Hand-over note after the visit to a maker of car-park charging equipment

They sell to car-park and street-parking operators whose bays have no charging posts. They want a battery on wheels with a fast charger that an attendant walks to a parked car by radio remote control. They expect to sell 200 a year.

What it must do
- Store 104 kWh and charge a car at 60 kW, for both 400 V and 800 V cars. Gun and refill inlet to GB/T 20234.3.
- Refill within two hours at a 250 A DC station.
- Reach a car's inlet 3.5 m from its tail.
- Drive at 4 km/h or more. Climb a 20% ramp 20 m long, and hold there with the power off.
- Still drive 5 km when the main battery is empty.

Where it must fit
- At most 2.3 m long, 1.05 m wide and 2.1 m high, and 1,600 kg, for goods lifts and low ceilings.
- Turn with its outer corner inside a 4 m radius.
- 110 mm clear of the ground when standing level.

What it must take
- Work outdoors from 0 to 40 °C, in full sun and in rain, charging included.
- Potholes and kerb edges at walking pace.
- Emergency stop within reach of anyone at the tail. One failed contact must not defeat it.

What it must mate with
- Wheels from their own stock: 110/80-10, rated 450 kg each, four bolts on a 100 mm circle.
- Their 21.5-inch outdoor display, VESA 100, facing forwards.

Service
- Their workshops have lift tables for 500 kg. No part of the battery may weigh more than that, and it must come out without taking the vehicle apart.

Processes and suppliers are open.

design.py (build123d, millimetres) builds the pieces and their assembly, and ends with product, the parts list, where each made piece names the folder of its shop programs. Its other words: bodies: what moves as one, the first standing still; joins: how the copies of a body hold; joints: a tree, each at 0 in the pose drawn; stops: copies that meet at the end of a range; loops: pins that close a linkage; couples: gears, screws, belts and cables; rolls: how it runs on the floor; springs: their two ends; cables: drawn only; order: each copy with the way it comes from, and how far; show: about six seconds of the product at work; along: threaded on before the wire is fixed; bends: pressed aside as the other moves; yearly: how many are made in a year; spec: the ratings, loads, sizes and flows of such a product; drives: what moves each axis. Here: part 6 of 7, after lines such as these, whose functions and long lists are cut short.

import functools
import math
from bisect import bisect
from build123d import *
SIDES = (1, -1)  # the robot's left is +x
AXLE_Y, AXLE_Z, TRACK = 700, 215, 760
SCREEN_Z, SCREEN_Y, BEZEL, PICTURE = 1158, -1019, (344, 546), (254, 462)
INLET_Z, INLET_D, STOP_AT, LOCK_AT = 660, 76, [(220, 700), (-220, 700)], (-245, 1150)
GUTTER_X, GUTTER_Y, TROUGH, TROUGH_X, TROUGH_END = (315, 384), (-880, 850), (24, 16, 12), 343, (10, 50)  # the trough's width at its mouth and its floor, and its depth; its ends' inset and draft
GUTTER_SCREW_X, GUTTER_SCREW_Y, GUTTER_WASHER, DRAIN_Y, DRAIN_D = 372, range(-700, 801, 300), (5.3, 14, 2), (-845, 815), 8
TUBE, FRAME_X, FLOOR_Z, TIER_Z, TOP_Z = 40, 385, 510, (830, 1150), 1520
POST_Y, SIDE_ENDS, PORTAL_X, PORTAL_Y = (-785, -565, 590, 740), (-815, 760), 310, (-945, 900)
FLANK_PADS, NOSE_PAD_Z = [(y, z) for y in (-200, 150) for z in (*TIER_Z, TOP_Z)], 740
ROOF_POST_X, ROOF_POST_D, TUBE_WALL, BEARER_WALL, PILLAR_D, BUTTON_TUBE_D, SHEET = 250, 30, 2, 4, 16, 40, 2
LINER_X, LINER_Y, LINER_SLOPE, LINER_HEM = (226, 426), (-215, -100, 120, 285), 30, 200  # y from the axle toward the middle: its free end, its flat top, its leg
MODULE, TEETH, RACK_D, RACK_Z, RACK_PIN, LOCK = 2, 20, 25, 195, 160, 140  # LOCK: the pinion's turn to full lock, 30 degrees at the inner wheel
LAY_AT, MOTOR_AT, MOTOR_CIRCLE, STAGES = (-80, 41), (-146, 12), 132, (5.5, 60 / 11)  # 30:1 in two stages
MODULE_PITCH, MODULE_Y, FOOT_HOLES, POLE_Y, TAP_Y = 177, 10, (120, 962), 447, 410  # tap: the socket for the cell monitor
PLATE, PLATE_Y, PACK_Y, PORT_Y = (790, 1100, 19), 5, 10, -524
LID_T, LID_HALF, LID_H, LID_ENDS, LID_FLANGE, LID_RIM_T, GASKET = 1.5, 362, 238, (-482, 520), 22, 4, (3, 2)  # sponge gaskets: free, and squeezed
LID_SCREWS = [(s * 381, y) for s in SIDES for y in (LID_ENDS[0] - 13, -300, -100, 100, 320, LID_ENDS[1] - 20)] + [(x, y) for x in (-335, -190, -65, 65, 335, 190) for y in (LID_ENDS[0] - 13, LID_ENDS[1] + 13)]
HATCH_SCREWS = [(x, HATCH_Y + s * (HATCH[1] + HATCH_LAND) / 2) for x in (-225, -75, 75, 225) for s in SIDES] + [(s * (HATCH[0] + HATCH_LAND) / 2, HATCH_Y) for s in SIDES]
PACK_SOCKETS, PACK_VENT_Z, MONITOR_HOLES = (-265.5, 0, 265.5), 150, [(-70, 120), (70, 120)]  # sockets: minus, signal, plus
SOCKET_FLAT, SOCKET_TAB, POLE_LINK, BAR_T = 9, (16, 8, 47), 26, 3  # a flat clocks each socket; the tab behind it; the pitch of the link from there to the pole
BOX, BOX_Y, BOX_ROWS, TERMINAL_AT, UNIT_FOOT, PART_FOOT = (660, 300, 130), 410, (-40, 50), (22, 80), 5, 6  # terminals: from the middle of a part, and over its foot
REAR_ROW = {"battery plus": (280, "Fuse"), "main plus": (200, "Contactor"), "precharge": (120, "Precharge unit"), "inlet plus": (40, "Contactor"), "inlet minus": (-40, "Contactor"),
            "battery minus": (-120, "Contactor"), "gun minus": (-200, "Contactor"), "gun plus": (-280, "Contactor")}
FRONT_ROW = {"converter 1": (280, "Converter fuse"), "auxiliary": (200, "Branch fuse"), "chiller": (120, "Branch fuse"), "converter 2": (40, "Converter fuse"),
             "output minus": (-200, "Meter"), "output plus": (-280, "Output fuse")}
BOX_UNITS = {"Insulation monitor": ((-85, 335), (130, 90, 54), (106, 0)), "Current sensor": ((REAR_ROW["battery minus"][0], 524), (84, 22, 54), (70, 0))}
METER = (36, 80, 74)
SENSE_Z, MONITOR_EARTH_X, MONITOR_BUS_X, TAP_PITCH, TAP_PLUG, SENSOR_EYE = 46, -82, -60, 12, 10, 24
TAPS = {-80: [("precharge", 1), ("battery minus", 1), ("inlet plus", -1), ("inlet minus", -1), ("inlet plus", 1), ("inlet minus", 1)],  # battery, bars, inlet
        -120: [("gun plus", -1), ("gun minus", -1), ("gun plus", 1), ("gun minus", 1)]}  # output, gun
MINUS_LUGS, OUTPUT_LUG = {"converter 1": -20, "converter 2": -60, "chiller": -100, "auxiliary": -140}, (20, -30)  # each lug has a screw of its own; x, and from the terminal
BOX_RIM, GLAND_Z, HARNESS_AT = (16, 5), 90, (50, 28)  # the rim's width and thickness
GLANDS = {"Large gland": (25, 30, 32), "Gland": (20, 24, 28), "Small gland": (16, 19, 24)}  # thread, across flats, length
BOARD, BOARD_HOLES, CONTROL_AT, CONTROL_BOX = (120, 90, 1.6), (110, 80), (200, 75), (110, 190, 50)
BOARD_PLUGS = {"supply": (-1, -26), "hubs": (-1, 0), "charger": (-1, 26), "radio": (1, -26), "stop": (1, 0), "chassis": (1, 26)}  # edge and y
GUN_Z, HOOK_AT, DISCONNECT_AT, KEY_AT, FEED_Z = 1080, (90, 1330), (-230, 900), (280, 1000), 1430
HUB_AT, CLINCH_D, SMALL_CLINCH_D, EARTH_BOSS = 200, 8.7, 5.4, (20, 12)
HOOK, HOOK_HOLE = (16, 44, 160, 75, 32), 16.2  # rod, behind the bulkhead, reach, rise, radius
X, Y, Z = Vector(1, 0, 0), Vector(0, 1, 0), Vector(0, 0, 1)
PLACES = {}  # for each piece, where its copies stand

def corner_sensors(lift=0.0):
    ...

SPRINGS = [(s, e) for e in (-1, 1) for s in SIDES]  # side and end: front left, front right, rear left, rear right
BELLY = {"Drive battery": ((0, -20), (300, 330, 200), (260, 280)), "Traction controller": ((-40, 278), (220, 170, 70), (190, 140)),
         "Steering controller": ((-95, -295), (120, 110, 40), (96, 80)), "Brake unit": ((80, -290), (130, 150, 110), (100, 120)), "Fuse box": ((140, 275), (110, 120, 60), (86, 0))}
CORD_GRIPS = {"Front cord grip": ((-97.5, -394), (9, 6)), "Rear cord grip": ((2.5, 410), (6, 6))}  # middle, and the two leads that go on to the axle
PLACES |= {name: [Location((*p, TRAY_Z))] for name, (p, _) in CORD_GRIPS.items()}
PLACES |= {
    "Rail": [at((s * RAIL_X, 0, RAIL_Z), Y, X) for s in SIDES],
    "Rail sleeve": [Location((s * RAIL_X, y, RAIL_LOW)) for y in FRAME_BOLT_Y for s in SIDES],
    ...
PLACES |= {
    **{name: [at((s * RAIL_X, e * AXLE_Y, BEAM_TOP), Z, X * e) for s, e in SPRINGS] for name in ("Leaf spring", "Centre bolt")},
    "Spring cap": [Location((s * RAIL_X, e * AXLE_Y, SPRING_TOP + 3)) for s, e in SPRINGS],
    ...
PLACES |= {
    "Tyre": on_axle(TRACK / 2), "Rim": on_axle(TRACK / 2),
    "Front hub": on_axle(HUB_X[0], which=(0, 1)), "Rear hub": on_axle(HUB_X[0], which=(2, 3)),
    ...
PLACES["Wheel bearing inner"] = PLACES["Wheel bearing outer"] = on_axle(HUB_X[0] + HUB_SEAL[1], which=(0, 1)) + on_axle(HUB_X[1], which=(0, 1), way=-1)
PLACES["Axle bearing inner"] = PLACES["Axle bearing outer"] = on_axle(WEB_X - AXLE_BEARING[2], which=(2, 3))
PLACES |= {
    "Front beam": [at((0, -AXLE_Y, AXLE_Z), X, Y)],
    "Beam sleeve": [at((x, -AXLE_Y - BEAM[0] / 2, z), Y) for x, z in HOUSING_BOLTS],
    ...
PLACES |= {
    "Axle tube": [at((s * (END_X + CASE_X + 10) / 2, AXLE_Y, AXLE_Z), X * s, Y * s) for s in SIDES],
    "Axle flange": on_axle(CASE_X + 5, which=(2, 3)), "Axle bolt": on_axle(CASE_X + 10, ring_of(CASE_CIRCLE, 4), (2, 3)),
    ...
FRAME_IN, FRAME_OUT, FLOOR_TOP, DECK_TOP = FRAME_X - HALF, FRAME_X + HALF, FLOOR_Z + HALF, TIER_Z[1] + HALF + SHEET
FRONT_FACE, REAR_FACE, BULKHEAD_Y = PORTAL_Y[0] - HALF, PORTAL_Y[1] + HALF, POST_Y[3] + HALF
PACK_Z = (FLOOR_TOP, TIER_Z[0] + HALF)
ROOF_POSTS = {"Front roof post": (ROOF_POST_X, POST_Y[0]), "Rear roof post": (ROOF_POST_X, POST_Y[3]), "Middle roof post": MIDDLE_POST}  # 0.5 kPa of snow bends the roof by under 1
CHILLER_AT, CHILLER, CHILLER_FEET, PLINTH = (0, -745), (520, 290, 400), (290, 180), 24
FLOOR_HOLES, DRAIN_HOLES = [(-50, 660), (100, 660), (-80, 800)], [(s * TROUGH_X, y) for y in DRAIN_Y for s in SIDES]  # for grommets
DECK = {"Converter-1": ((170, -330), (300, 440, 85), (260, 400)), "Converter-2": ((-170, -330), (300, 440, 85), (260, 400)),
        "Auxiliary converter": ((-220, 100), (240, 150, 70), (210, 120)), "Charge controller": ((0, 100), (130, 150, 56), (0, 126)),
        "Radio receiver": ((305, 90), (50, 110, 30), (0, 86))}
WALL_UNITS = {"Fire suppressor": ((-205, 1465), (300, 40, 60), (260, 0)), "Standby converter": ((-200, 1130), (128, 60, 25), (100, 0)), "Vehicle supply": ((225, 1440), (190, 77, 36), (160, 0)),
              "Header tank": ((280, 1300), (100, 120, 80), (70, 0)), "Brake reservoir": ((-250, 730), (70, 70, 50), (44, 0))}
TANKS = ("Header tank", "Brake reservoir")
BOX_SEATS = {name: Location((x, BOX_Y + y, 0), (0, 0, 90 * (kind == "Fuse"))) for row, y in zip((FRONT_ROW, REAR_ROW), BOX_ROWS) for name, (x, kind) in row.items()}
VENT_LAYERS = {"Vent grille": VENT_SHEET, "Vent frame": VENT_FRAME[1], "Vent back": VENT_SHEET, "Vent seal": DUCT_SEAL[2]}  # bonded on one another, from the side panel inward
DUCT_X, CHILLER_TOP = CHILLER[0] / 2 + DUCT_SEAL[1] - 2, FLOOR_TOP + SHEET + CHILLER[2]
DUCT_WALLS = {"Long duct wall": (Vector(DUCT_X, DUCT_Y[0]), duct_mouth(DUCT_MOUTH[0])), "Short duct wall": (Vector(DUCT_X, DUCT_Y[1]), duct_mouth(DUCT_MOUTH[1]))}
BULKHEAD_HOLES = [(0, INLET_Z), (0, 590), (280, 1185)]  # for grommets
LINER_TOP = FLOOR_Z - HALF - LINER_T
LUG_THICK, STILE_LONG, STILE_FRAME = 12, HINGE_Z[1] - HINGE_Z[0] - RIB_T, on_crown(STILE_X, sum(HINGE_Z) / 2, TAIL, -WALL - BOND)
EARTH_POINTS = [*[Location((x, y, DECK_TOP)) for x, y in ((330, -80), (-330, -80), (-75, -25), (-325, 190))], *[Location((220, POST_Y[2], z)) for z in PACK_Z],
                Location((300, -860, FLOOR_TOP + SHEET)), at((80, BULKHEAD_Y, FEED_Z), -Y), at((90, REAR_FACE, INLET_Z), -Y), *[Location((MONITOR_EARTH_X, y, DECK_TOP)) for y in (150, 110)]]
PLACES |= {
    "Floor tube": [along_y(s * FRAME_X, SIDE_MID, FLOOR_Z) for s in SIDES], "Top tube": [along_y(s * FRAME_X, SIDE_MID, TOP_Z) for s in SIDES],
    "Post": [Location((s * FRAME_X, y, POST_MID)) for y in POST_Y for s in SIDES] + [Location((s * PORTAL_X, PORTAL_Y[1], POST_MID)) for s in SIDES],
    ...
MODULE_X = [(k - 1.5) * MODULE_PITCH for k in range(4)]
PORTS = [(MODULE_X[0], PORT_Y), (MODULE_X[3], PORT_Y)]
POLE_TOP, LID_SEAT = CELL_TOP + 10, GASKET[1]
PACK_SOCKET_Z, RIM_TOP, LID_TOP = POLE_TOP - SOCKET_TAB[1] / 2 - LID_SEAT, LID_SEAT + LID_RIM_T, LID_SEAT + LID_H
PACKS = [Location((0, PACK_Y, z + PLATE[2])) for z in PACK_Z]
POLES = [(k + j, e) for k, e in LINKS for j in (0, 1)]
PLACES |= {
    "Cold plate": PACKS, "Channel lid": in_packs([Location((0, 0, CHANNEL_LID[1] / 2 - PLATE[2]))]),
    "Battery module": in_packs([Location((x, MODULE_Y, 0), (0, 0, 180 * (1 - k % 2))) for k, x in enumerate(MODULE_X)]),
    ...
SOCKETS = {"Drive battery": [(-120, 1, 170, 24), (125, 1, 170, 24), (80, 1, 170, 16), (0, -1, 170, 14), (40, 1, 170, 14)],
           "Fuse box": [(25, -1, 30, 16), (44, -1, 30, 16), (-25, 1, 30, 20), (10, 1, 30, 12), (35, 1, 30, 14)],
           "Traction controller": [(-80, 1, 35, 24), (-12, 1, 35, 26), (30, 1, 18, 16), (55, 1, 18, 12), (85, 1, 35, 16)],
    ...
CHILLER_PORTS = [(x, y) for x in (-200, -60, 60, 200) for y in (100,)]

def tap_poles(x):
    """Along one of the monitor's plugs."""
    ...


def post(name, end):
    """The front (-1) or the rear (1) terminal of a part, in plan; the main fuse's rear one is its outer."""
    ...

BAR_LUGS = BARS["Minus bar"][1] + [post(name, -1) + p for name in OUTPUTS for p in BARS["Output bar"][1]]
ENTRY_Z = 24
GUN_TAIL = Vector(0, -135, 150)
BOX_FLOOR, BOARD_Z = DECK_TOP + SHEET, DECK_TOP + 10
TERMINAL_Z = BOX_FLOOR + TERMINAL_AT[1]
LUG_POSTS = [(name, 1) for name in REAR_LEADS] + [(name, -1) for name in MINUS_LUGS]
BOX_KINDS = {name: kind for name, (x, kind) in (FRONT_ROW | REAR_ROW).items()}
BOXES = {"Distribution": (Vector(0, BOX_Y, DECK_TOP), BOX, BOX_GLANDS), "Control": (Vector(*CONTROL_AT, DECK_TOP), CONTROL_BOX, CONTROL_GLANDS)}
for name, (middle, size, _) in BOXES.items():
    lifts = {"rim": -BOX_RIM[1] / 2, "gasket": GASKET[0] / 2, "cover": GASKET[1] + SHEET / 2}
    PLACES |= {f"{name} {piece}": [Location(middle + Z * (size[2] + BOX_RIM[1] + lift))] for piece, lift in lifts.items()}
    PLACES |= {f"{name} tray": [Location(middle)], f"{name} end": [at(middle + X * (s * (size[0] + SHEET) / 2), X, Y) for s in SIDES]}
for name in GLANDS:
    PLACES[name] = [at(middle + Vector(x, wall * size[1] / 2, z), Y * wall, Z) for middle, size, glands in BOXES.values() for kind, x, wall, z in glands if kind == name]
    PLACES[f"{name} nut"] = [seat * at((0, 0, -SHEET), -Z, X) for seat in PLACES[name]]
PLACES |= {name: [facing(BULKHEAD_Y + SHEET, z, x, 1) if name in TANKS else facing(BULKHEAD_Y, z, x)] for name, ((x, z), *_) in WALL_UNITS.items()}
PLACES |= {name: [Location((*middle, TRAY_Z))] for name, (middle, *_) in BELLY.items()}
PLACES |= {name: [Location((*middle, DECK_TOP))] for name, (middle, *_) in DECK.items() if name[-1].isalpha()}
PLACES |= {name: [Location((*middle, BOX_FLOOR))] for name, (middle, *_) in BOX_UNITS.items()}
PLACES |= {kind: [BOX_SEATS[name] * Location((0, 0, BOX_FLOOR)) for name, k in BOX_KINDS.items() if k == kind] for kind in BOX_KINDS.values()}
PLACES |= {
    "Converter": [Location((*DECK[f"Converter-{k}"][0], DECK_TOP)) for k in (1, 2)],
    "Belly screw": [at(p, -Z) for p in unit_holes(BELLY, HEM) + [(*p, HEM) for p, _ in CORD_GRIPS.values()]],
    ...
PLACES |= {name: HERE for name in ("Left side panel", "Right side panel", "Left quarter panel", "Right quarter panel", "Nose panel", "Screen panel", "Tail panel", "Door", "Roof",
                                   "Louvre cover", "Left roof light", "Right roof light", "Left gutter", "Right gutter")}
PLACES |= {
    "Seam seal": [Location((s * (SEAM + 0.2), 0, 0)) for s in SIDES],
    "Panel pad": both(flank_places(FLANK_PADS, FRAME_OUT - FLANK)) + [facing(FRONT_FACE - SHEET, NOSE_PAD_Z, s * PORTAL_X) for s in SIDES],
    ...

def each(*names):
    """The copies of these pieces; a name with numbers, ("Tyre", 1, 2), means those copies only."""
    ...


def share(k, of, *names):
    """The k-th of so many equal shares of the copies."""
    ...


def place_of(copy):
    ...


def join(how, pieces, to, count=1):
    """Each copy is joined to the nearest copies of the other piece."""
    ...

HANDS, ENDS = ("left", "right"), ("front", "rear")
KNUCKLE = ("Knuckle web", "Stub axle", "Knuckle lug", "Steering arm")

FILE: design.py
COUPLES = [
    {"follows": "rack", "drive": "steer", "ratio": -math.radians(MODULE * TEETH / 2), "between": ["Rack-1", "Pinion-1"]},
    {"follows": "layshaft", "drive": "drive", "ratio": -STAGES[0], "between": ["Layshaft-1", "Differential-1"], "unit": True},
    {"follows": "rotor", "drive": "layshaft", "ratio": -STAGES[1], "between": ["Input pinion-1", "Layshaft-1"], "unit": True},
    *[{"follows": f"rear {hand} wheel", "drive": "drive", "ratio": 1, "between": [f"Side gear-{k + 1}", "Differential-1"], "unit": True} for k, hand in enumerate(HANDS)]]
DRIVES = [
    {"joint": "drive", "by": ["Motor stator-1", "Motor rotor-1"], "rated": 425, "peak": 740, "speed": 370, "brake": True},  # 15 and 26 N m x 30 x 0.95; 5 km/h
    {"joint": "steer", "by": ["Steering motor-1", "Steering shaft-1"], "rated": 60, "peak": 120, "speed": 180},  # 1.27 N m x 100 x 0.48
    *[{"joint": f"{hand} fan", "by": [f"Fan-{k + 1}", f"Fan rotor-{k + 1}"], "rated": 0.15, "peak": 0.3, "speed": 39000} for k, hand in enumerate(HANDS)]]  # 100 W at 6500 rpm

WELDS = [
    ("Rail sleeve", "Rail"), ("Shackle sleeve", "Rail"), ("Beam sleeve", "Front beam"), (("Bearer sleeve", *range(1, 7)), "Bearer"), (("Bearer sleeve", 7, 8), "Rear bearer"),
    (("Pack sleeve", *range(1, 9)), "Floor tube"), (("Pack sleeve", *range(9, 17)), "Rack tube"),
    ("Rail tie", "Rail", 2), ("Spring hanger", "Rail"), (("Damper pad", 5, 6, 7, 8), "Rail"), ("Tray pad", "Rail"), ("Tow eye", "Rail tie"), ("Bumper tube", "Tow eye"), ("Sill bar", "Belly tray"),
    ("Frame pad", "Rail"), ("Bumper stay", "Rail tie"), ("Bumper stay", "Bumper tube"), ("Wing arm", ("Bumper tube", 1)),
    *[((name, *range(k * count + 1, (k + 1) * count + 1)), ("Rail", k + 1)) for name, count in (("Bump bracket", 4), ("Liner stay", 2)) for k in (0, 1)],
    *[(("Bump bracket", 2 * k + 1, 2 * k + 2), ("Bump pad", pad)) for k, pad in enumerate((1, 3, 2, 4))],
    *[((name, *range(k * count + 1, (k + 1) * count + 1)), to, ends) for name, count, ends in (("Pack runner", 2, 2), ("Pack stop", 2, 1)) for k, to in enumerate(("Floor tube", "Rack tube"))],
    ("Deck bearer", "Deck tube", 2), ("Top deck", "Deck tube", 2), ("Top deck", "Deck bearer", 2), ("Stay boss", ("Portal tube", 3)), ("Seam boss", "Post"), ("Intake hood", "Fan plate"),
    *[(("Duct plate", k, k + 2), to, 2) for k in (1, 2) for to in (("Post", k, k + 2), *[(name, k) for name in DUCT_WALLS])],
    *[(f"{name} {a}", f"{name} {b}") for name in BOXES for a, b in (("end", "tray"), ("end", "rim"), ("rim", "tray"))],
    ("Bearer", "Floor tube", 2), (("Cross tube", 1), "Floor tube", 2), (("Cross tube", 2, 3, 4), ("Post", 3, 4, 5, 6), 2), (("Cross tube", 5, 6, 7), "Top tube", 2),
    (("Post", *range(1, 9)), "Floor tube"), (("Post", *range(1, 9)), "Top tube"), (("Post", 9, 10), "Rear bearer"), (("Post", 9, 10), ("Portal tube", 3)), ("Front post", ("Portal tube", 1, 2), 2),
    *[(name, ("Post", *posts), 2) for k, posts in enumerate(((3, 5), (4, 6))) for name in (("Rack tube", k + 1), ("Deck tube", k + 1))],
    *[(("Portal stub", k, k + 1), to) for k, ends in ((1, (("Bearer", 1), ("Portal tube", 1))), (3, (("Cross tube", 1), "Rear bearer")), (5, (("Cross tube", 5), ("Portal tube", 2))), (7, (("Cross tube", 6), ("Portal tube", 3)))) for to in ends],
    (("Flank boss", 1, 2, 5, 6), "Top tube"), (("Flank boss", 3, 4, 7, 8), "Post"), ("Corner boss", "Post"), ("Front boss", "Front post"), ("Tail boss", "Post"), ("Hinge lug", "Post"), ("Door stop", "Hinge lug"), ("Door stop", "Post"), ("Lock keeper", "Post"),
    *[(name, to) for k, name in enumerate(ROOF_POSTS) for to in (("Cross tube", k + 5), "Roof pad")],
    ("Front floor", ("Bearer", 1, 2), 2), ("Rear floor", ("Bearer", 3)), ("Rear floor", ("Cross tube", 1)), ("Top deck", ("Cross tube", 3, 4), 2), ("Bulkhead", ("Post", 7, 8), 2), ("Hook tube", ("Post", 7, 8), 2), ("Cable hook", "Hook tube"),
    *[(("Earth boss", *numbers), to) for numbers, to in (((1, 2, 3, 4, 10, 11), "Top deck"), ((5,), ("Bearer", 3)), ((6,), ("Cross tube", 2)), ((7,), "Front floor"), ((8,), "Bulkhead"), ((9,), "Inlet plate"))], ("Button tube", "Inlet plate"),
    ("Screen carrier", "Front post", 2), ("Inlet plate", ("Post", 9, 10), 2), ("Upper cover boss", "Fan plate"), ("Lower cover boss", "Fan plate"),
    (("Damper pad", 1, 2, 3, 4), "Clamp plate"), ("Kingpin boss", "Front beam"), *[(name, "Knuckle web") for name in KNUCKLE[1:]], ("Axle flange", "Axle tube"), ("Bearing housing", "Axle tube"),
    ("Front lid end", "Pack lid"), ("Rear lid end", "Pack lid"), *[(name, "Lid rim") for name in ("Pack lid", "Front lid end", "Rear lid end")]]
SIDE_FITTINGS = ("Vent grille", "Light rim", "LED module", "Seam seal")
SIDE_SENSORS = 2 * len(corner_sensors())
FLANK_PAD_COUNT = 2 * len(FLANK_PADS)
# Screws hold every panel. The foam pads are stuck to the frames only, and keep the skin from drumming.
PADS = [*[(("Panel pad", k, k + 1), name) for k, name in zip(range(1, FLANK_PAD_COUNT, 2), 2 * ("Rack tube", "Deck tube", "Top tube"))],
        (("Panel pad", FLANK_PAD_COUNT + 1, FLANK_PAD_COUNT + 2), "Fan plate"), ("Roof cushion", "Roof pad"), ("Front bumper pad", ("Bumper tube", 1)), ("Rear bumper pad", ("Bumper tube", 2))]
BONDS = [
    *PADS, ("Door buffer", "Post"), ("Door seal", "Door"), ("Cable flap", "Door"), ("Panel seal", "Screen panel"), ("Bezel seal", "Screen bezel"), ("Louvre seal", "Fan plate"), ("Chiller seal", "Chiller"), ("Hood seal", "Intake hood"),
    ("Vent frame", "Vent grille"), ("Vent back", "Vent frame"), ("Vent seal", "Vent back"), ("Foot seal", "Front floor"),
    (("Hem block", 1, 2), "Nose panel"), (("Hem block", 3, 4), "Tail panel"),
    *[(blocks, f"{hand.title()} {panel} panel") for k, hand in enumerate(HANDS) for blocks, panel in ((("Seam tab", k + 1, k + 3, k + 5), "side"), (("Sill pad", k + 1, k + 3), "quarter"))],
    *[((name, k + 1), f"{hand.title()} side panel") for k, hand in enumerate(HANDS) for name in SIDE_FITTINGS],
    *[((name, k + 1), f"{hand.title()} lamp pod") for k, hand in enumerate(HANDS) for name in ("Bumper lamp case", "Cliff sensor")],
    ("Camera pocket", "Nose panel"), ("Obstacle sensor", "Nose panel"), ("Insulating film", "Cold plate"), ("Gap filler", "Battery module"),
    *[((name, *range(k + 1, len(PLACES[name]) + 1, 2)), f"{hand.title()} gutter") for k, hand in enumerate(HANDS) for name in ("Gutter nut", "Drain nipple")],
    ("Screen bezel", "Display"), ("Light lens", "Light rim"),
    *[(name, "Roof") for name in ("Left roof light", "Right roof light", "Left gutter", "Right gutter", "Sign foot")], *[(name, "Sign base") for name in ("Sign foot", "Sign lamp", "Roof sign")]]

PRESSED = [("Kingpin bush", "Kingpin boss"), ("Rack bush", "Steering housing"), ("Pinion bearing outer", "Steering housing"), ("Hub seal", "Front hub"), (("Hub cap", 1, 2), "Front hub"), (("Hub cap", 3, 4), "Rear hub"),
           ("Pinion bearing inner", "Pinion"), ("Housing plug", "Steering housing"),
           *[(("Hatch nut", *range(k * len(HATCH_SCREWS) + 1, (k + 1) * len(HATCH_SCREWS) + 1)), ("Pack lid", k + 1)) for k in (0, 1)], (("Bar nut", 1, 2, 3, 4), "Minus bar"), (("Bar nut", 5, 6, 7, 8), "Output bar"),
           ("Wheel bearing outer", "Front hub"), ("Axle bearing inner", "Half shaft"), ("Shackle bush", "Shackle sleeve"), ("Deck nut", "Top deck"), ("Standoff", "Control tray"), ("Bellows", "Rack bush"),
           (("Clinch nut", *range(1, 13)), "Bulkhead"), (("Clinch nut", 13, 14, 15, 16), "Inlet plate"), (("Clinch nut", 17, 18), "Seam bracket"),
           *[(("Sensor", *range(k + 1, SIDE_SENSORS + 1, 2)), f"{hand.title()} side panel") for k, hand in enumerate(HANDS)], ("Brow sensor", "Roof"),
           (("Sensor", SIDE_SENSORS + 1, SIDE_SENSORS + 2), "Nose panel"), (("Sensor", SIDE_SENSORS + 3, SIDE_SENSORS + 4), "Tail panel")]
JOINS = [j for how, rows in (("weld", WELDS), ("glue", BONDS), ("press", PRESSED), ("stir", [("Channel lid", "Cold plate")]), ("clamp", [("Bellows clip", "Bellows")])) for row in rows for j in join(how, *row)]


# ================================================================ order of assembly
def put(copies, way=Z, travel=100):
    return [{"put": copies, "from": [round(c, 6) for c in way], "travel": travel}]


def fit(copies, travel=60, sign=1):
    """Each copy comes in along its own axis."""
    ways = {}
    for c in copies:
        ways.setdefault(tuple(round(sign * v, 6) for v in place_of(c).z_dir), []).append(c)
    return [step for way, alike in ways.items() for step in put(alike, way, travel)]


def fit_then(copies, travel, away):
    """Where room is short: in from the side, then along its own axis."""
    ways = {}
    for c in copies:
        ways.setdefault(tuple(round(v, 6) for v in (*place_of(c).z_dir * travel, *away(place_of(c).origin))), []).append(c)
    return [{"put": alike, "path": [list(way[:3]), list(way[3:])]} for way, alike in ways.items()]


def outward(point):
    return X * math.copysign(200, point.X)


def sideways(copies, travel, sign=1):
    """Each copy comes in from its own side of the robot."""
    return [step for s in SIDES if (alike := [c for c in copies if s * place_of(c).origin.X > 0]) for step in put(alike, X * s * sign, travel)]


def unit(name, first, steps, way, travel):
    """Built aside on its first piece, then brought in."""
    return [{"group": name, "steps": [{"put": first}, *steps]}, *put(["@" + name], way, travel)]


def in_turn(names, way=Z, travel=100):
    return [step for name in names for step in put(each(name), way, travel)]


def ladder_steps():
    return [{"put": ["Rail-1"]}, *in_turn(["Rail tie", ("Rail", 2)], -X, 400), *put(each("Rail sleeve")), *sideways(each("Shackle sleeve"), 60),
            *in_turn(["Spring hanger", ("Damper pad", 5, 6, 7, 8), "Bump bracket", "Bump pad", "Liner stay", "Tray pad", "Tow eye", "Bumper stay"], -Z, 320),
            *put(["Bumper tube-1"], -Y), *put(["Bumper tube-2"], Y), *put(each("Frame pad", "Wing arm")),
            *[step for k in range(4) for step in fit(share(k, 4, "Shackle bush", "Shackle core"))], *fit(each("Bump stop"))]


def belly_steps():
    """The tray goes up, and comes down again for service, with all its units."""
    return unit("belly", each("Belly tray"), [*put(each("Sill bar"), -Z), *put(each(*BELLY, *CORD_GRIPS), Z, 340), *fit(each("Belly screw"))], -Z, 260) + fit_then(each("Tray bolt"), 30, lambda p: Z * -400)


def earth_steps(name):
    paths = {(1, 2): [[0, 0, 200], [0, -60, 0], [0, 0, 400]], (3, 4, 10, 11): [[0, 0, 600]], (5, 6): [[0, 0, 25], [0, 70, 0], [400, 0, 0]], (7,): [[0, 0, 25], [200, 0, 0]], (8, 9): [[0, -60, 0], [400, 0, 0]]}
    return [{"put": each((name, *numbers)), "path": path} for numbers, path in paths.items()]


def upper_frame_steps():
    """The clinch nuts are pressed into the deck, the bulkhead and the inlet plate while these are flat and loose; their threads are plugged for welding and coating."""
    bulkhead = [{"group": "bulkhead", "steps": [{"put": each("Bulkhead")}, *fit(each(("Clinch nut", *range(1, 13))))]}, {"put": ["@bulkhead"], "path": [[0, 20, 0], [0, 0, 1000]]}]
    upper = share(0, 2, "Frame washer")
    washers = [{"put": upper[:4], "path": [[0, 0, 60], [0, -600, 0]]}, {"put": upper[4:], "path": [[0, 0, 60], [0, -45, 0], [700, 0, 0]]}, *fit(share(1, 2, "Frame washer"), 170)]
    return unit("upper frame", ["Floor tube-1"], [
        *put(each("Bearer", ("Cross tube", 1), ("Pack runner", 1, 2)), -X, 100), *put(["Floor tube-2"], -X), *put(each(("Portal stub", 1, 2, 3, 4))), *put(each(("Portal tube", 1), "Rear bearer")),
        *put(each("Bearer sleeve") + share(0, 2, "Pack sleeve")), *put(each("Front floor", "Rear floor")), *put(each("Post", "Front post")), *sideways(each("Rack tube", "Deck tube"), 100),
        *fit_then(share(1, 2, "Pack sleeve"), 45, outward),
        *in_turn([("Duct plate", 1, 2), *DUCT_WALLS, ("Duct plate", 3, 4), ("Pack runner", 3, 4)], Z, 1000), *sideways(each("Pack stop"), 60),
        *in_turn([("Cross tube", 2), ("Cross tube", 3, 4), "Deck bearer", "Hook tube"], Z, 1000), *unit("deck", each("Top deck"), fit(each("Deck nut")), Z, 1000), *bulkhead,
        *in_turn(["Top tube", ("Cross tube", 5, 6, 7), ("Portal stub", 5, 6, 7, 8), ("Portal tube", 2, 3)]),
        *put(each(*ROOF_POSTS)), *put(each("Roof pad")), *sideways(each("Flank boss", "Seam boss", "Corner boss"), 60), *put(each("Front boss", "Screen carrier"), -Y),
        *unit("inlet plate", each("Inlet plate"), fit(each(("Clinch nut", 13, 14, 15, 16))), Y, 220), *put(each("Cable hook", "Tail boss", "Hinge lug", "Lock keeper", "Stay boss"), Y, 220),
        *put(each("Button tube", "Door stop"), Y), *earth_steps("Earth boss")], Z, 100) + washers + fit(each("Frame bolt", "Frame nut"), 170)


def box_steps(name, inside=()):
    middle, size, _ = BOXES[name]
    glands, nuts = [[c for c in each(*[kind + word for kind in GLANDS]) if abs(place_of(c).origin.Y - middle.Y) < size[1] / 2 + 1] for word in ("", " nut")]
    steps = [{"put": each(f"{name} tray")}, *put(each(f"{name} end"), Z, 160), *put(each(f"{name} rim")), *fit(glands, 20), *fit(nuts, 20), *inside]
    return [{"group": f"{name.lower()} box", "steps": steps}, {"put": [f"@{name.lower()} box"], "path": [[0, 0, 400], [0, 10, 0], [0, 0, 200]]}]


def deck_steps():
    nuts = {"Minus bar-1": (1, 2, 3, 4), "Output bar-1": (5, 6), "Output bar-2": (7, 8)}
    return [*fit_then(each(*[n for n in WALL_UNITS if n not in TANKS]), 60, lambda p: Z * 600), *fit_then(each(*TANKS), 20, lambda p: outward(p) + Z * 40), *fit_then(each("Wall screw"), 90, lambda p: outward(p) * 2),
            *box_steps("Control", [*put(each("Standoff")), *in_turn(["Control board", "Board screw"])]), *box_steps("Distribution"),
            *put(each(*[n for n in DECK if n in PLACES], "Converter", *dict.fromkeys(BOX_KINDS.values()), *BOX_UNITS), Z, 600), *fit(each("Deck screw", "Box screw"), 140), *fit(each("Grommet", ("Small grommet", 3, 4, 5, 6)), 14),
            *[step for bar, numbers in nuts.items() for step in unit(bar.lower(), [bar], fit(each(("Bar nut", *numbers))), Z, 600)],
            *put(each("Box link", "Battery bar", "Plus bar"), Z, 600), *put(each("Terminal screw", "Lug screw"), Z, 600),
            *in_turn([f"{name} {piece}" for name in BOXES for piece in ("gasket", "cover")], Z, 600), *fit(each("Cover screw"))]


def cooling_steps():
    set_down = [[0, 0, 40], [0, -420, 0]]
    return [{"put": each("Foot seal"), "path": set_down}, {"group": "chiller", "steps": [{"put": each("Chiller")}, *sideways(each("Chiller seal"), 40)]}, {"put": ["@chiller"], "path": set_down}, *fit(each("Chiller screw")),
            *unit("fan wall", ["Fan plate-1"], [*put(each("Upper cover boss", "Lower cover boss"), -Y), *put(each("Intake hood"), Y), *[s for k in (0, 1) for s in put(share(k, 2, "Fan", "Fan rotor"), Y, 140)],
                                               *fit(each("Fan screw")), *put(each("Hood seal"), Y), *fit(each(("Small grommet", 1, 2), "Louvre seal"))], -Y, 140),
            *fit(each("Fan plate screw"))]


def pack_steps(k):
    def its(*names):
        return share(k, 2, *names)
    lid = unit(f"lid {k + 1}", its("Pack lid"), [*fit(its("Hatch nut"), 260), *put(its("Front lid end"), -Y), *put(its("Rear lid end"), Y), *put(its("Lid rim"), -Z),
                                                *fit(its("Pack socket", "Minus socket", "Signal socket", "Pack vent")), *fit(its("Socket nut", "Cell monitor")), *fit(its("Sealing washer")), *fit(its("Monitor screw"))], Z, 260)
    inside = [step for name in ("Hose barb", "Insulating film", "Gap filler", "Battery module", "Module screw", "Module link", "Pack gasket", "Gasket spacer") for step in put(its(name), Z, 260)] + put(its("Pole screw")[:len(POLES)])
    hatch = [{"put": its("Pole link"), "path": [[0, -6, 0], [0, 0, 100]]}, *put(its("Pole screw")[len(POLES):]), *[step for name in ("Hatch gasket", "Hatch cover", "Hatch screw") for step in put(its(name))]]
    return unit(f"pack {k + 1}", its("Cold plate"), [*put(its("Channel lid"), -Z), *inside, *lid, *fit(its("Lid screw"), 260), *hatch], X, 900) + fit_then(its("Pack bolt"), 90, outward)


def seam_steps():
    return [step for k, s in enumerate(SIDES) for step in ({"group": f"seam {k + 1}", "steps": [{"put": [f"Seam bracket-{k + 1}"]}, *fit([f"Clinch nut-{k + 17}"], 20)]},
                                                           {"put": [f"@seam {k + 1}"], "path": [[0, 0, -26], [s * 200, 0, 0]]})]


def hub_steps(k, hub, bearings):
    out = X * SPRINGS[k][0]
    return [*unit(f"hub {k + 1}", [hub], [*bearings, *put(share(k, 4, "Brake disc"), -out), *fit(share(k, 4, "Disc screw", "Wheel stud"))], out, 120),
            *fit(share(k, 4, "Hub washer")), *fit(share(k, 4, "Hub nut")), *fit(share(k, 4, "Hub cap")), *put(share(k, 4, "Caliper"), Y * SPRINGS[k][1], 60), *fit(share(k, 4, "Caliper bolt"), 40)]


def spring_steps(k):
    clamps = [step for n in (2 * k + 1, 2 * k + 2) for step in unit(f"clamp {n}", [f"Clamp plate-{n}"], put([f"Damper pad-{n}"]), -Z, 60)]
    return [*[step for names in (["Leaf spring", "Centre bolt"], ["Spring cap"], ["U-bolt"]) for step in put(share(k, 2, *names), Z, 180)], *clamps, *fit(share(k, 2, "U-bolt nut"))]


def axle_steps(k, first, steps):
    """Built aside with its springs, an axle goes up a little short of its place, past the bumper tube."""
    name = f"{ENDS[k]} axle"
    return [{"group": name, "steps": [{"put": first}, *steps, *spring_steps(k)]}, {"put": ["@" + name], "path": [[0, 8 - 16 * k, 0], [0, 0, -260]]}]


def front_axle_steps():
    """The pinion is pressed in while an anvil of 28 stands under its bearing's inner ring, through the housing's floor; the plug follows. Each bellows goes on with both its clips still open."""
    boots = [step for k, (hand, s) in enumerate(zip(HANDS, SIDES))
             for step in unit(f"{hand} bellows", share(k, 2, "Bellows"), put(share(k, 2, "Bellows clip"), -X * s, 20), X * s, 130)]
    steps = [*put(each("Beam sleeve"), -Y), *sideways(each("Kingpin boss"), 60), *fit(each("Kingpin bush"), sign=-1),
             *unit("steering gear", each("Steering housing"), [*put(each("Pinion bearing inner", "Pinion bearing outer")), *sideways(each("Rack bush"), 60), *put(each("Rack"), X, 300), *put(each("Pinion")),
                                                              *put(each("Housing plug"), -Z, 20), *put(["Key-3"], Y, 20),
                                                              *put(each("Steering motor", "Steering shaft")), *fit(each("Steering motor screw"), 100), *boots], Y, 220),
             *fit(each("Housing bolt"), 90)]
    for k, (hand, s) in enumerate(zip(HANDS, SIDES)):
        web, stub, *lugs = share(k, 2, *KNUCKLE)
        rings = [each(("Wheel bearing inner", n), ("Wheel bearing outer", n)) for n in (k + 1, k + 3)]
        eyes = [each(("Rod end", n), ("Rod end ball", n)) for n in (2 * k + 1, 2 * k + 2)]
        steps += [*unit(f"{hand} knuckle", [web], [*put([stub], X * s), *put(lugs, -X * s)], X * s, 100), *put(share(k, 2, "Kingpin shim"), -Y, 160),
                  *fit(share(k, 2, "Kingpin"), 140), *fit(share(k, 2, "Kingpin washer")), *fit(share(k, 2, "Kingpin nut")), *fit(share(k, 2, "Grease nipple")),
                  *unit(f"{hand} tie rod", share(k, 2, "Tie rod"), [*fit(share(k, 2, "Tie rod nut"), 40, -1), *put(eyes[0], -X * s), *put(eyes[1], X * s)], Y, 60), *fit(share(k, 2, "Rod end bolt"), 40),
                  *hub_steps(k, f"Front hub-{k + 1}", [*put(rings[0], -X * s), *put(share(k, 2, "Hub seal"), -X * s), *put(share(k, 2, "Bearing spacer"), X * s), *put(rings[1], X * s)])]
    return axle_steps(0, each("Front beam"), steps)


def rear_axle_steps():
    steps = [*put(each("Motor stator", "Motor rotor", "Parking brake", "Motor encoder"), -X, 160), *fit(each("Motor bolt"), 160)]
    for k, (hand, s) in enumerate(zip(HANDS, SIDES)):
        steps += [*unit(f"{hand} axle tube", share(k, 2, "Axle tube"), [*put(share(k, 2, "Axle flange"), -X * s), *put(share(k, 2, "Bearing housing"), X * s)], X * s, 60), *fit_then(share(k, 2, "Axle bolt"), 40, lambda p: Z * math.copysign(200, p.Z - AXLE_Z)),
                  *unit(f"{hand} half shaft", share(k, 2, "Half shaft"), put(share(k, 2, "Axle bearing inner", "Axle bearing outer"), X * s, 140), X * s, 340),
                  *fit(share(k, 2, "Thrust collar"), 120), *put([f"Key-{k + 1}"], Y, 20), *fit(share(k, 2, "Bearing retainer"), 120), *fit(share(k, 2, "Retainer screw")), *hub_steps(k + 2, f"Rear hub-{k + 1}", [])]
    return axle_steps(1, each("Reducer case", "Differential", "Side gear", "Layshaft", "Input pinion"), steps)


def hanging_steps():
    dampers = [step for k, (s, e) in enumerate(SPRINGS) for step in (
        {"group": f"damper {k + 1}", "steps": [{"put": share(k, 4, "Damper tube", "Damper rod")}, *fit(share(k, 4, "Damper bush"))]}, {"put": [f"@damper {k + 1}"], "path": [[-30 * s, 0, 0], [0, 0, -450]]})]
    shackles = [{"put": share(k, 2, "Shackle"), "path": [[0, 8 - 16 * k, 0], [0, 0, -260]]} for k in (0, 1)]
    return [*shackles, *fit(each("Eye bolt"), 80), *fit(each("Eye nut"), 20), *dampers, *fit_then(each("Damper screw"), 50, lambda p: Z * -450),
            *sideways(each("Wheel liner"), 260), *fit_then(each("Liner screw"), 20, outward)]


def skin_steps():
    def sensors(first, last, every=1):
        return fit(each(("Sensor", *range(first, last + 1, every))), 30)
    gutters = [step for k, hand in enumerate(HANDS) for step in unit(f"{hand} gutter", each(f"{hand.title()} gutter"), fit(each("Gutter nut", "Drain nipple")[k::2], 30), -Z, 300)]
    steps = [*fit_then(each("Lamp hub"), 100, lambda p: Z * 600), *fit(each("Hub screw")), *put(each("Display"), -Y), *fit_then(each("Display screw"), 80, lambda p: Z * 600), *in_turn(["Screen bezel", "Bezel seal"], -Y),
             *fit(each("Holster", "Service disconnect", "Inlet"), 240), *fit_then(each("Feed-through"), 40, lambda p: Z * 400), *fit(each("Socket screw")), *put(each("Charging gun"), Y, 300),
             *put(each("Door buffer"), Y), *fit_then(each("Key switch", "Release handle", "Service socket"), 60, outward), *fit_then(each(("Button nut", 3, 4, 5)), 60, outward),
             *fit_then(each("Release switch"), -60, outward), *earth_steps("Earth screw"),
             *fit(each("Panel pad", "Roof cushion")), *put(each("Front bumper pad"), -Y), *put(each("Rear bumper pad"), Y),
             *unit("nose", each("Nose panel"), [*put(each("Camera pocket", ("Hem block", 1, 2)), Y), *put(each("Camera seal"), -Y), *put(each("Camera", "Camera lens"), -Y), *fit(each("Camera screw")),
                                                 *put(each("Obstacle sensor"), -Y), *sensors(SIDE_SENSORS + 1, SIDE_SENSORS + 2)], -Y, 120),
             *put(each("Louvre cover"), -Y), *unit("screen panel", each("Screen panel"), put(each("Panel seal"), Y), -Y, 100),
             *unit("tail", each("Tail panel"), [*put(each(("Hem block", 3, 4)), -Y), *fit(each("Stop button")), *fit(each(("Button nut", 1, 2))), *sensors(SIDE_SENSORS + 3, SIDE_SENSORS + 4)], Y, 120), *fit(each("Panel washer", "Inlet cap")), *fit(each("Panel screw")),
             *unit("door", each("Door stile"), [*put(each("Door rib"), Y), *fit(each("Stile screw")), *put(each("Door"), Y), *fit(each("Door washer")), *fit(each("Door screw")), *put(each("Lock plate"), -Plane(STILE_FRAME).z_dir, 80),
                                                 *fit(each("Lock barrel", "Lock core"), 80), *fit(each("Lock nut"), 80),
                                                 *put(each("Door seal"), Y), *put(each("Cable flap"), -Y)], Y, 100),
             *put(each("Stay tube", "Stay rod"), -Y, 100), {"put": ["Stay pin-1"], "path": [[0, 0, -35], [0, -35, 0], [600, 0, 0]]}, *fit(["Stay pin-2"], 120),
             *fit(each("Hinge pin"), 45), *fit_then(each("Lock cam"), -70, outward), *fit_then(each("Lock screw"), 70, outward),
             *unit("roof", each("Roof"), [*gutters, *put(each("Left roof light", "Right roof light")), *fit(each("Brow sensor"), 30), *in_turn(["Sign foot", "Sign base", "Sign lamp", "Roof sign"])], Z, 300),
             *fit(each("Roof washer")), *fit(each("Roof screw"))]
    for k, (hand, s) in enumerate(zip(HANDS, SIDES)):
        panel, quarter, pod = [each(f"{hand.title()} {name}") for name in ("side panel", "quarter panel", "lamp pod")]
        steps += [*unit(f"{hand} side", panel, [*put(share(k, 2, "Vent grille", "LED module", "Seam seal") + each(("Seam tab", k + 1, k + 3, k + 5)), -X * s, 120), *in_turn([(name, k + 1) for name in list(VENT_LAYERS)[1:]], -X * s, 120),
                                                *put(share(k, 2, "Light rim"), X * s), *fit(share(k, 2, "Light lens"), sign=s), *sensors(k + 1, SIDE_SENSORS, 2), *fit(pod),
                                                *fit(share(k, 2, "Bumper lamp", "Bumper lamp case")), *fit(share(k, 2, "Cliff sensor")), *fit([f"Pod screw-{k + 3}"]), *fit(share(k, 2, "Pod washer"), sign=-1), *fit(share(k, 2, "Pod nut"))], X * s, 160),
                  *fit([f"Pod screw-{k + 1}"]), *unit(f"{hand} quarter", quarter, put(each(("Sill pad", k + 1, k + 3)), -X * s), X * s, 160)]
    return steps + fit(each("Flank washer", "Gutter washer")) + fit(each("Flank screw", "Gutter screw")) + sideways(each("Sill strip"), 60) + fit(each("Sill screw", "Sill pad screw", "Hem screw"))


ORDER = [*ladder_steps(), *upper_frame_steps(), *deck_steps(), *cooling_steps(), *pack_steps(0), *pack_steps(1),
         *seam_steps(), *fit_then(each("Bracket screw"), 90, outward), *front_axle_steps(), *rear_axle_steps(), *hanging_steps(), *belly_steps(), *skin_steps(),
         *[step for k in range(4) for step in fit(share(k, 4, "Tyre", "Rim"), 160)], *fit(each("Wheel nut"))]


# ================================================================ cables and hoses
ORANGE, DARK, HOSE, EARTH = "#f07a18 rubber", "black rubber", "#1f4f9c rubber", "#8fb41e rubber"
GLAND_LEVEL, FEED_Y, INLET_Y = DECK_TOP + GLAND_Z, BULKHEAD_Y + SHEET - 24, REAR_FACE + 3 - 50
MOTOR_LOOP_Z = 420


def cable(d, finish, *route):
    """A lead along straight runs, with bends of 3.3 diameters; a body's name carries the points after it."""
    body, rows = "frame", []
    for item in route:
        if isinstance(item, str):
            body = item
        else:
            rows.append((body, Vector(item)))
    ways = [(b - a).normalized() for (_, a), (_, b) in zip(rows, rows[1:])]
    through = [(*rows[0], ways[0])]
    for (body, p), before, after in zip(rows[1:], ways, ways[1:]):
        reach = 3.3 * d * math.tan(math.radians(before.get_angle(after)) / 2)
        through += [(body, p - before * reach, before), (body, p + after * reach, after)] if reach > 1 else [(body, p, after)]
    through.append((*rows[-1], ways[-1]))
    return {"d": d, "finish": finish, "through": [[body, [round(c, 1) for c in p], [round(c, 3) for c in way]] for body, p, way in through]}


def on_side(s, *points):
    return [Vector(s * p[0], p[1], p[2]) for p in map(tuple, points)]


def plug(name, k, lead=0):
    """The mouth of a unit's socket, or a point so far in front of it."""
    deep = (BELLY | DECK | WALL_UNITS)[name][1][1]
    x, e, z, _ = SOCKETS.get(name, SOCKETS["Converter-1"])[k]
    return place_of(name if name[-1].isdigit() else f"{name}-1").from_local_coords((x, e * (deep / 2 + 12 + lead), z))


def out_of(name, k, lead):
    return plug(name, k), plug(name, k, lead)


def into(name, k, lead):
    return out_of(name, k, lead)[::-1]


def terminal(lug, wall, lead):
    """From outside the distribution box, through a gland, to the screw of a lug."""
    return Vector(lug.X, BOX_Y + wall * (BOX[1] / 2 + lead), GLAND_LEVEL), Vector(lug.X, lug.Y + wall * 6, GLAND_LEVEL)


def round_box(k):
    """From a rear socket of the charge controller, past the right end of the distribution box."""
    mouth, lane = out_of("Charge controller", k, 21 + 8 * k)
    return mouth, lane, Vector(7 * k - 361, lane.Y, lane.Z), Vector(7 * k - 361, 632 + 38 * k, lane.Z)


def through_floor(k, shift, top, foot=380):
    x, y = FLOOR_HOLES[k]
    return (x + shift, y, top), (x + shift, y, foot)


def pack_plug(tier, k, lead):
    mouth = (PACKS[tier] * Location((PACK_SOCKETS[k], LID_ENDS[1] + LID_T + 27, LID_SEAT + PACK_SOCKET_Z))).position
    return mouth, mouth + Y * lead


def from_board(name, lead=48):
    """From a plug of the control board out through its gland."""
    wall, y = BOARD_PLUGS[name]
    reaches = ((BOARD[0] / 2 - 6, BOARD_Z + BOARD[2] + 3.5), (CONTROL_BOX[1] / 2 - 14, DECK_TOP + ENTRY_Z), (CONTROL_BOX[1] / 2 + lead, DECK_TOP + ENTRY_Z))
    return [Vector(CONTROL_AT) + Vector(-y, wall * reach, z) for reach, z in reaches]


def hub_plug(i, j, lead=24):
    mouth = Vector(HUB_AT + 30 * i, FRONT_FACE + 36, SCREEN_Z + 40 * j)
    return mouth, mouth + Y * lead


def behind(piece, k, depth=22):
    return (PLACES[piece][k] * Location((0, 0, -depth))).position


def battery_cables():
    ends = [(DISCONNECT_AT[0] + s * 12, BULKHEAD_Y + SHEET - 40, DISCONNECT_AT[1]) for s in SIDES]
    plus, minus = terminal(post("battery plus", 1), 1, 90), terminal(post("battery minus", 1), 1, 124)
    leads = [cable(16, ORANGE, *pack_plug(0, 2, 60), (ends[0][0], 640, 760), (ends[0][0], 660, ends[0][2]), ends[0]),
             cable(16, ORANGE, *pack_plug(1, 0, 62), (ends[1][0], 640, ends[1][2]), ends[1]),
             cable(16, ORANGE, *pack_plug(1, 2, 90), *plus), cable(16, ORANGE, *pack_plug(0, 0, 125), (minus[0].X, minus[0].Y, 800), *minus),
             cable(6, DARK, *round_box(0), (-330, 618, 1110), (-20, 618, 1110), (-20, 618, 800), *pack_plug(0, 1, 30)[::-1]),
             cable(6, DARK, *round_box(0), (-330, 618, 1110), (-40, 618, 1110), *pack_plug(1, 1, 40)[::-1])]
    for pack in PACKS:
        def inside(*points):
            return [(pack * Location(p)).position for p in points]
        y, top, over = LID_ENDS[1] - 13, LID_SEAT + 165, LID_TOP - 9
        leads += [cable(4, DARK, *inside((0, y, top), (0, y, LID_SEAT + PACK_SOCKET_Z - 10)))]
        leads += [cable(4, DARK, *inside((start, y, top), (start, y, over), (x - math.copysign(25, x), MODULE_Y + TAP_Y, over), (x, MODULE_Y + TAP_Y, POLE_TOP + 5))) for start, x in zip((-62, -35, 35, 62), MODULE_X)]
    return leads


def charger_cables():
    chiller, minus_lug = Vector(*CHILLER_AT, CHILLER_TOP + 14), dict(zip(MINUS_LUGS, BAR_LUGS))

    def feeds(name):
        return [terminal(lug, -1, 49) for lug in (minus_lug[name], post(name, -1))]
    leads = []
    for k, name in enumerate(("Converter-1", "Converter-2")):
        for n, end in enumerate([terminal(BAR_LUGS[first + k], -1, 49) for first in (6, 4)] + feeds(f"converter {k + 1}")):
            start = out_of(name, n, 28)
            level = GLAND_LEVEL + 36 * (abs(start[0].X - end[0].X) > 200)  # the long ones cross over the others
            leads.append(cable(12, ORANGE, *start, (start[0].X, -10, level), (end[0].X, 140, level), *end))
        leads.append(cable(5, DARK, *out_of("Charge controller", 5, 66), *into(name, 4, 24)))
    for n, (end, feed) in enumerate(zip(feeds("auxiliary"), feeds("chiller"))):
        start, level = out_of("Auxiliary converter", n, 24), GLAND_LEVEL - 22 - 12 * n
        leads += [cable(7, ORANGE, *start, (start[0].X + 35, end[0].Y, level), (end[0].X - 32, end[0].Y, level), *end),
                  cable(7, ORANGE, chiller + (-204 + 8 * n, -60, 0), (-204 + 8 * n, -805, 1380), (feed[0].X, feed[0].Y, 1380), *feed)]
    hung = HOOK_AT[1] + HOOK[0] / 2 + 25
    coil = [(x, y + step, z) for y in (792, 828, 864) for step, x, z in ((0, 150, hung), (4, 150, 760), (14, -150, 760), (28, -150, hung))][1:8]
    tail = (PLACES["Charging gun"][0] * Location(GUN_TAIL)).position
    return leads + [
        *[cable(16, ORANGE, (s * 12, FEED_Y, FEED_Z), (s * 12, 662 - 12 * s, FEED_Z), *terminal(post(name, 1), 1, 102 - 12 * s)) for s, name in zip(SIDES, ("gun minus", "gun plus"))],
        *[cable(16, ORANGE, (s * 8, INLET_Y, INLET_Z), (s * 8, 700, INLET_Z), (post(name, 1).X, 660, 900), *terminal(post(name, 1), 1, 100)) for s, name in zip(SIDES, ("inlet plus", "inlet minus"))],
        cable(30, DARK, (56, 792, FEED_Z), (160, 792, FEED_Z), *coil, (204, 864, hung), (204, 890, 742), (0, tail.Y, 742), "gun", tail),
        cable(6, DARK, chiller + (-140, -60, 0), (-140, -805, 1340), (-30, -27, 1340), *into("Charge controller", 5, 40)),
        cable(6, DARK, *out_of("Vehicle supply", 1, 22), (120, 690, 1368), (60, 690, FEED_Z + 19), (8, 712, FEED_Z + 19), (8, FEED_Y, FEED_Z + 19))]


def control_cables():
    level, lane, junction = DECK_TOP + HARNESS_AT[1], BOX_Y + 7, (-330, 705, 1010)
    # one harness drops two cores at the coil of each contactor and of the precharge relay, and four at the meter
    coils = {name: Vector(x, BOX_Y + BOX_ROWS[1] - (33 if kind == "Contactor" else 37), level) for name, (x, kind) in REAR_ROW.items() if kind != "Fuse"}
    meter, drops = Vector(FRONT_ROW["output minus"][0], BOX_Y + BOX_ROWS[0] + 40, level), list(coils.values())
    return [
        cable(7, DARK, *out_of("Charge controller", 4, 105), (80, 330, level), (80, lane - 5, level), coils["inlet plus"] - Y * 2), cable(4, DARK, coils["gun minus"], meter),
        *[cable(4, DARK, a, (a.X - 10, lane, level), (b.X + 10, lane, level), b) for a, b in zip(drops, drops[1:])],
        cable(4, DARK, *out_of("Auxiliary converter", 4, 15), (354, 202, DECK_TOP + 36), (354, 670, DECK_TOP + 36), (380, 700, 1180), behind("Key switch", 0, 80), behind("Key switch", 0, 44)),
        cable(5, DARK, *out_of("Charge controller", 8, 58), *into("Auxiliary converter", 5, 58)),  # wake-up and CAN
        cable(4, DARK, *round_box(2), *into("Fire suppressor", 0, 40)), cable(5, DARK, *round_box(3), *into("Standby converter", 1, 28)),
        # the holster's switch, the disconnect's interlock, the pilot and CAN cores of inlet and gun, and the vehicle supply's switch
        *[cable(5, DARK, *round_box(1), junction, *way) for way in (
            [(-70, 705, 1010), (0, 678, 1010), (0, 678, GUN_Z), (0, BULKHEAD_Y + SHEET - 64, GUN_Z)],
            [(DISCONNECT_AT[0], 705, 1010), (DISCONNECT_AT[0], 700, 919), (DISCONNECT_AT[0], BULKHEAD_Y + SHEET - 40, 919)],
            [(-70, 705, 1010), (-70, 730, 590), (0, 740, 582), (0, 820, 582), (0, 830, 638), (0, INLET_Y, 638)],
            [(-60, 705, 1010), (-46, 705, FEED_Z + 19), (-8, 712, FEED_Z + 19), (-8, FEED_Y, FEED_Z + 19)],
            [(225, 705, 1010), (225, 695, 1368), *into("Vehicle supply", 2, 22)])]]


def sense_cables():
    """The measuring leads stay inside the box, are double-insulated and short-circuit-proof, and end in ring lugs under the terminal screws."""
    (_, middle), (_, deep, high), _ = BOX_UNITS["Insulation monitor"]
    eye, (*_, ring), _ = BOX_UNITS["Current sensor"]
    level, lane, leads = DECK_TOP + SENSE_Z, BOX_Y + 7, []
    for x, taps in TAPS.items():
        for k, (y, end) in enumerate(zip(tap_poles(x), taps)):
            pole, lug, over = Vector(x, middle + y), post(*end) + X * 9, Z * (GLAND_LEVEL + 32 - 3 * k)
            leads.append(cable(3, ORANGE, pole + Z * (BOX_FLOOR + high + TAP_PLUG), pole + over, lug + over, lug + Z * (TERMINAL_Z + 2 + BAR_T * (end not in LUG_POSTS))))
    # the meter's shunt lies in the output's minus; this lead brings it the plus, from behind the output fuse
    lug, inlet = post("output plus", 1) + X * 9, BOX_SEATS["output minus"].position - X * METER[0] / 2
    drop, over = inlet - X * 15, Z * (GLAND_LEVEL + 20)
    leads.append(cable(3, ORANGE, lug + Z * (TERMINAL_Z + 2 + BAR_T), lug + over, drop + over, drop + Z * level, inlet + Z * level))
    # one harness takes CAN and 12 V to the monitor and the current sensor, and a core and a common return to each mirror contact
    mirrors, tee = [Vector(x, BOX_Y + BOX_ROWS[1] - 33, level) for x, kind in REAR_ROW.values() if kind == "Contactor"], Vector(MONITOR_BUS_X / 2, lane, level)
    leads += [cable(7, DARK, plug("Charge controller", 7), (0, lane, level), (MONITOR_BUS_X, lane, level), (MONITOR_BUS_X, middle + deep / 2 + 12, level)), cable(4, DARK, tee, mirrors[2]),
              *[cable(4, DARK, a, (a.X - 10, lane, level), (b.X + 10, lane, level), b) for a, b in zip(mirrors, mirrors[1:])],
              cable(4, DARK, tee, (eye[0] - 40, lane, level), (eye[0] - 42, eye[1], level), (eye[0] - ring / 2, eye[1], level))]
    # two earth cores, each to a boss of its own, so that the monitor sees a broken one
    first, second = [p.position + Z * (EARTH_BOSS[1] + 6) for p in EARTH_POINTS[-2:]]
    return leads + [cable(d, EARTH, (MONITOR_EARTH_X, y, level), (p.X, p.Y, level), p) for d, y, p in ((7, middle - deep / 2 - 12, first), (4, first.Y + 30, second))]

def earth_cables():
    """Each case that holds high voltage, the gun and the inlet have a lead of their own to a bare boss on the frame."""
    level, lid = DECK_TOP + 44, (LID_SCREWS[-1][0], PACK_Y + LID_SCREWS[-1][1])
    cases = [*[on_side(s, (345, -150, level), (320, -150, level)) for s in SIDES], [(-112, 0, level), (-112, 25, level)], [(-322, 235, level), (-322, BOX_Y - BOX[1] / 2, level)],
             *[[(*lid, z + 56), (*lid, z + PLATE[2] + RIM_TOP + 5)] for z in PACK_Z],
             [(CHILLER[0] / 2, -853, 576)], [(0, 716, FEED_Z - 18), (0, FEED_Y, FEED_Z - 18)], [(INLET_D / 2 - 3, 876, INLET_Z)]]
    return [cable(6, EARTH, *[(p * Location((0, 0, EARTH_BOSS[1] + h))).position for h in (6, 32)], *case) for p, case in zip(EARTH_POINTS, cases)]


def hoses():
    """Chiller, lower pack, upper pack and back; chiller, both converters and back. The header tank, the highest point, fills the chiller and bleeds the converters."""
    ports, filler = [Vector(*CHILLER_AT, CHILLER_TOP + 28) + p for p in CHILLER_PORTS], Vector(*CHILLER_AT, CHILLER_TOP + 14) + (200, -60)
    (low_left, low_right), (up_left, up_right) = [[(pack * Location((*p, 35))).position for p in PORTS[::-1]] for pack in PACKS]
    rise, inlet, level = POST_Y[1] - 2, plug("Converter-1", 6), BULKHEAD_HOLES[2][1]
    fill, bleed = [[mouth, (mouth.X, mouth.Y, level), (mouth.X, 735, level), (*p, level)] for mouth, p in zip((plug("Header tank", 0), plug("Header tank", 1)), ((358, 690), (347, 680)))]
    return [cable(20, HOSE, low_right, low_right + Z * 60, (-320, rise, 760), (-320, rise, ports[0].Z + 80), ports[0] + Z * 80, ports[0]),
            cable(20, HOSE, low_left, low_left + Z * 60, (140, rise, 760), (140, rise, up_left.Z + 80), up_left + Z * 80, up_left),
            cable(20, HOSE, up_right, up_right + Z * 140, ports[1] + Z * 80, ports[1]),
            cable(16, HOSE, ports[3], (ports[3].X, ports[3].Y, 1050), *into("Converter-1", 6, 83)),
            cable(16, HOSE, *out_of("Converter-1", 5, 58), *into("Converter-2", 6, 58)),
            cable(16, HOSE, *out_of("Converter-2", 5, 130), (60, -692, inlet.Z), (60, -645, 1050), ports[2]),
            cable(12, HOSE, *fill, (358, -640, level), filler + Z * 200, filler), cable(8, HOSE, *bleed, (347, inlet.Y + 5, level), inlet + (8, 5, 0))]


def drains():
    """From the gutters straight down through the floors; they spill on the wheel liners' slopes."""
    ends = [(TROUGH_X, y, LINER_TOP + 5 - (abs(y) - AXLE_Y + LINER_Y[1]) * math.tan(math.radians(LINER_SLOPE))) for y in DRAIN_Y]
    return [cable(10, HOSE, *on_side(s, behind("Drain nipple", 2 * k), behind("Drain nipple", 2 * k, 50), (*end[:2], TOP_Z - TUBE), end)) for k, end in enumerate(ends) for s in SIDES]
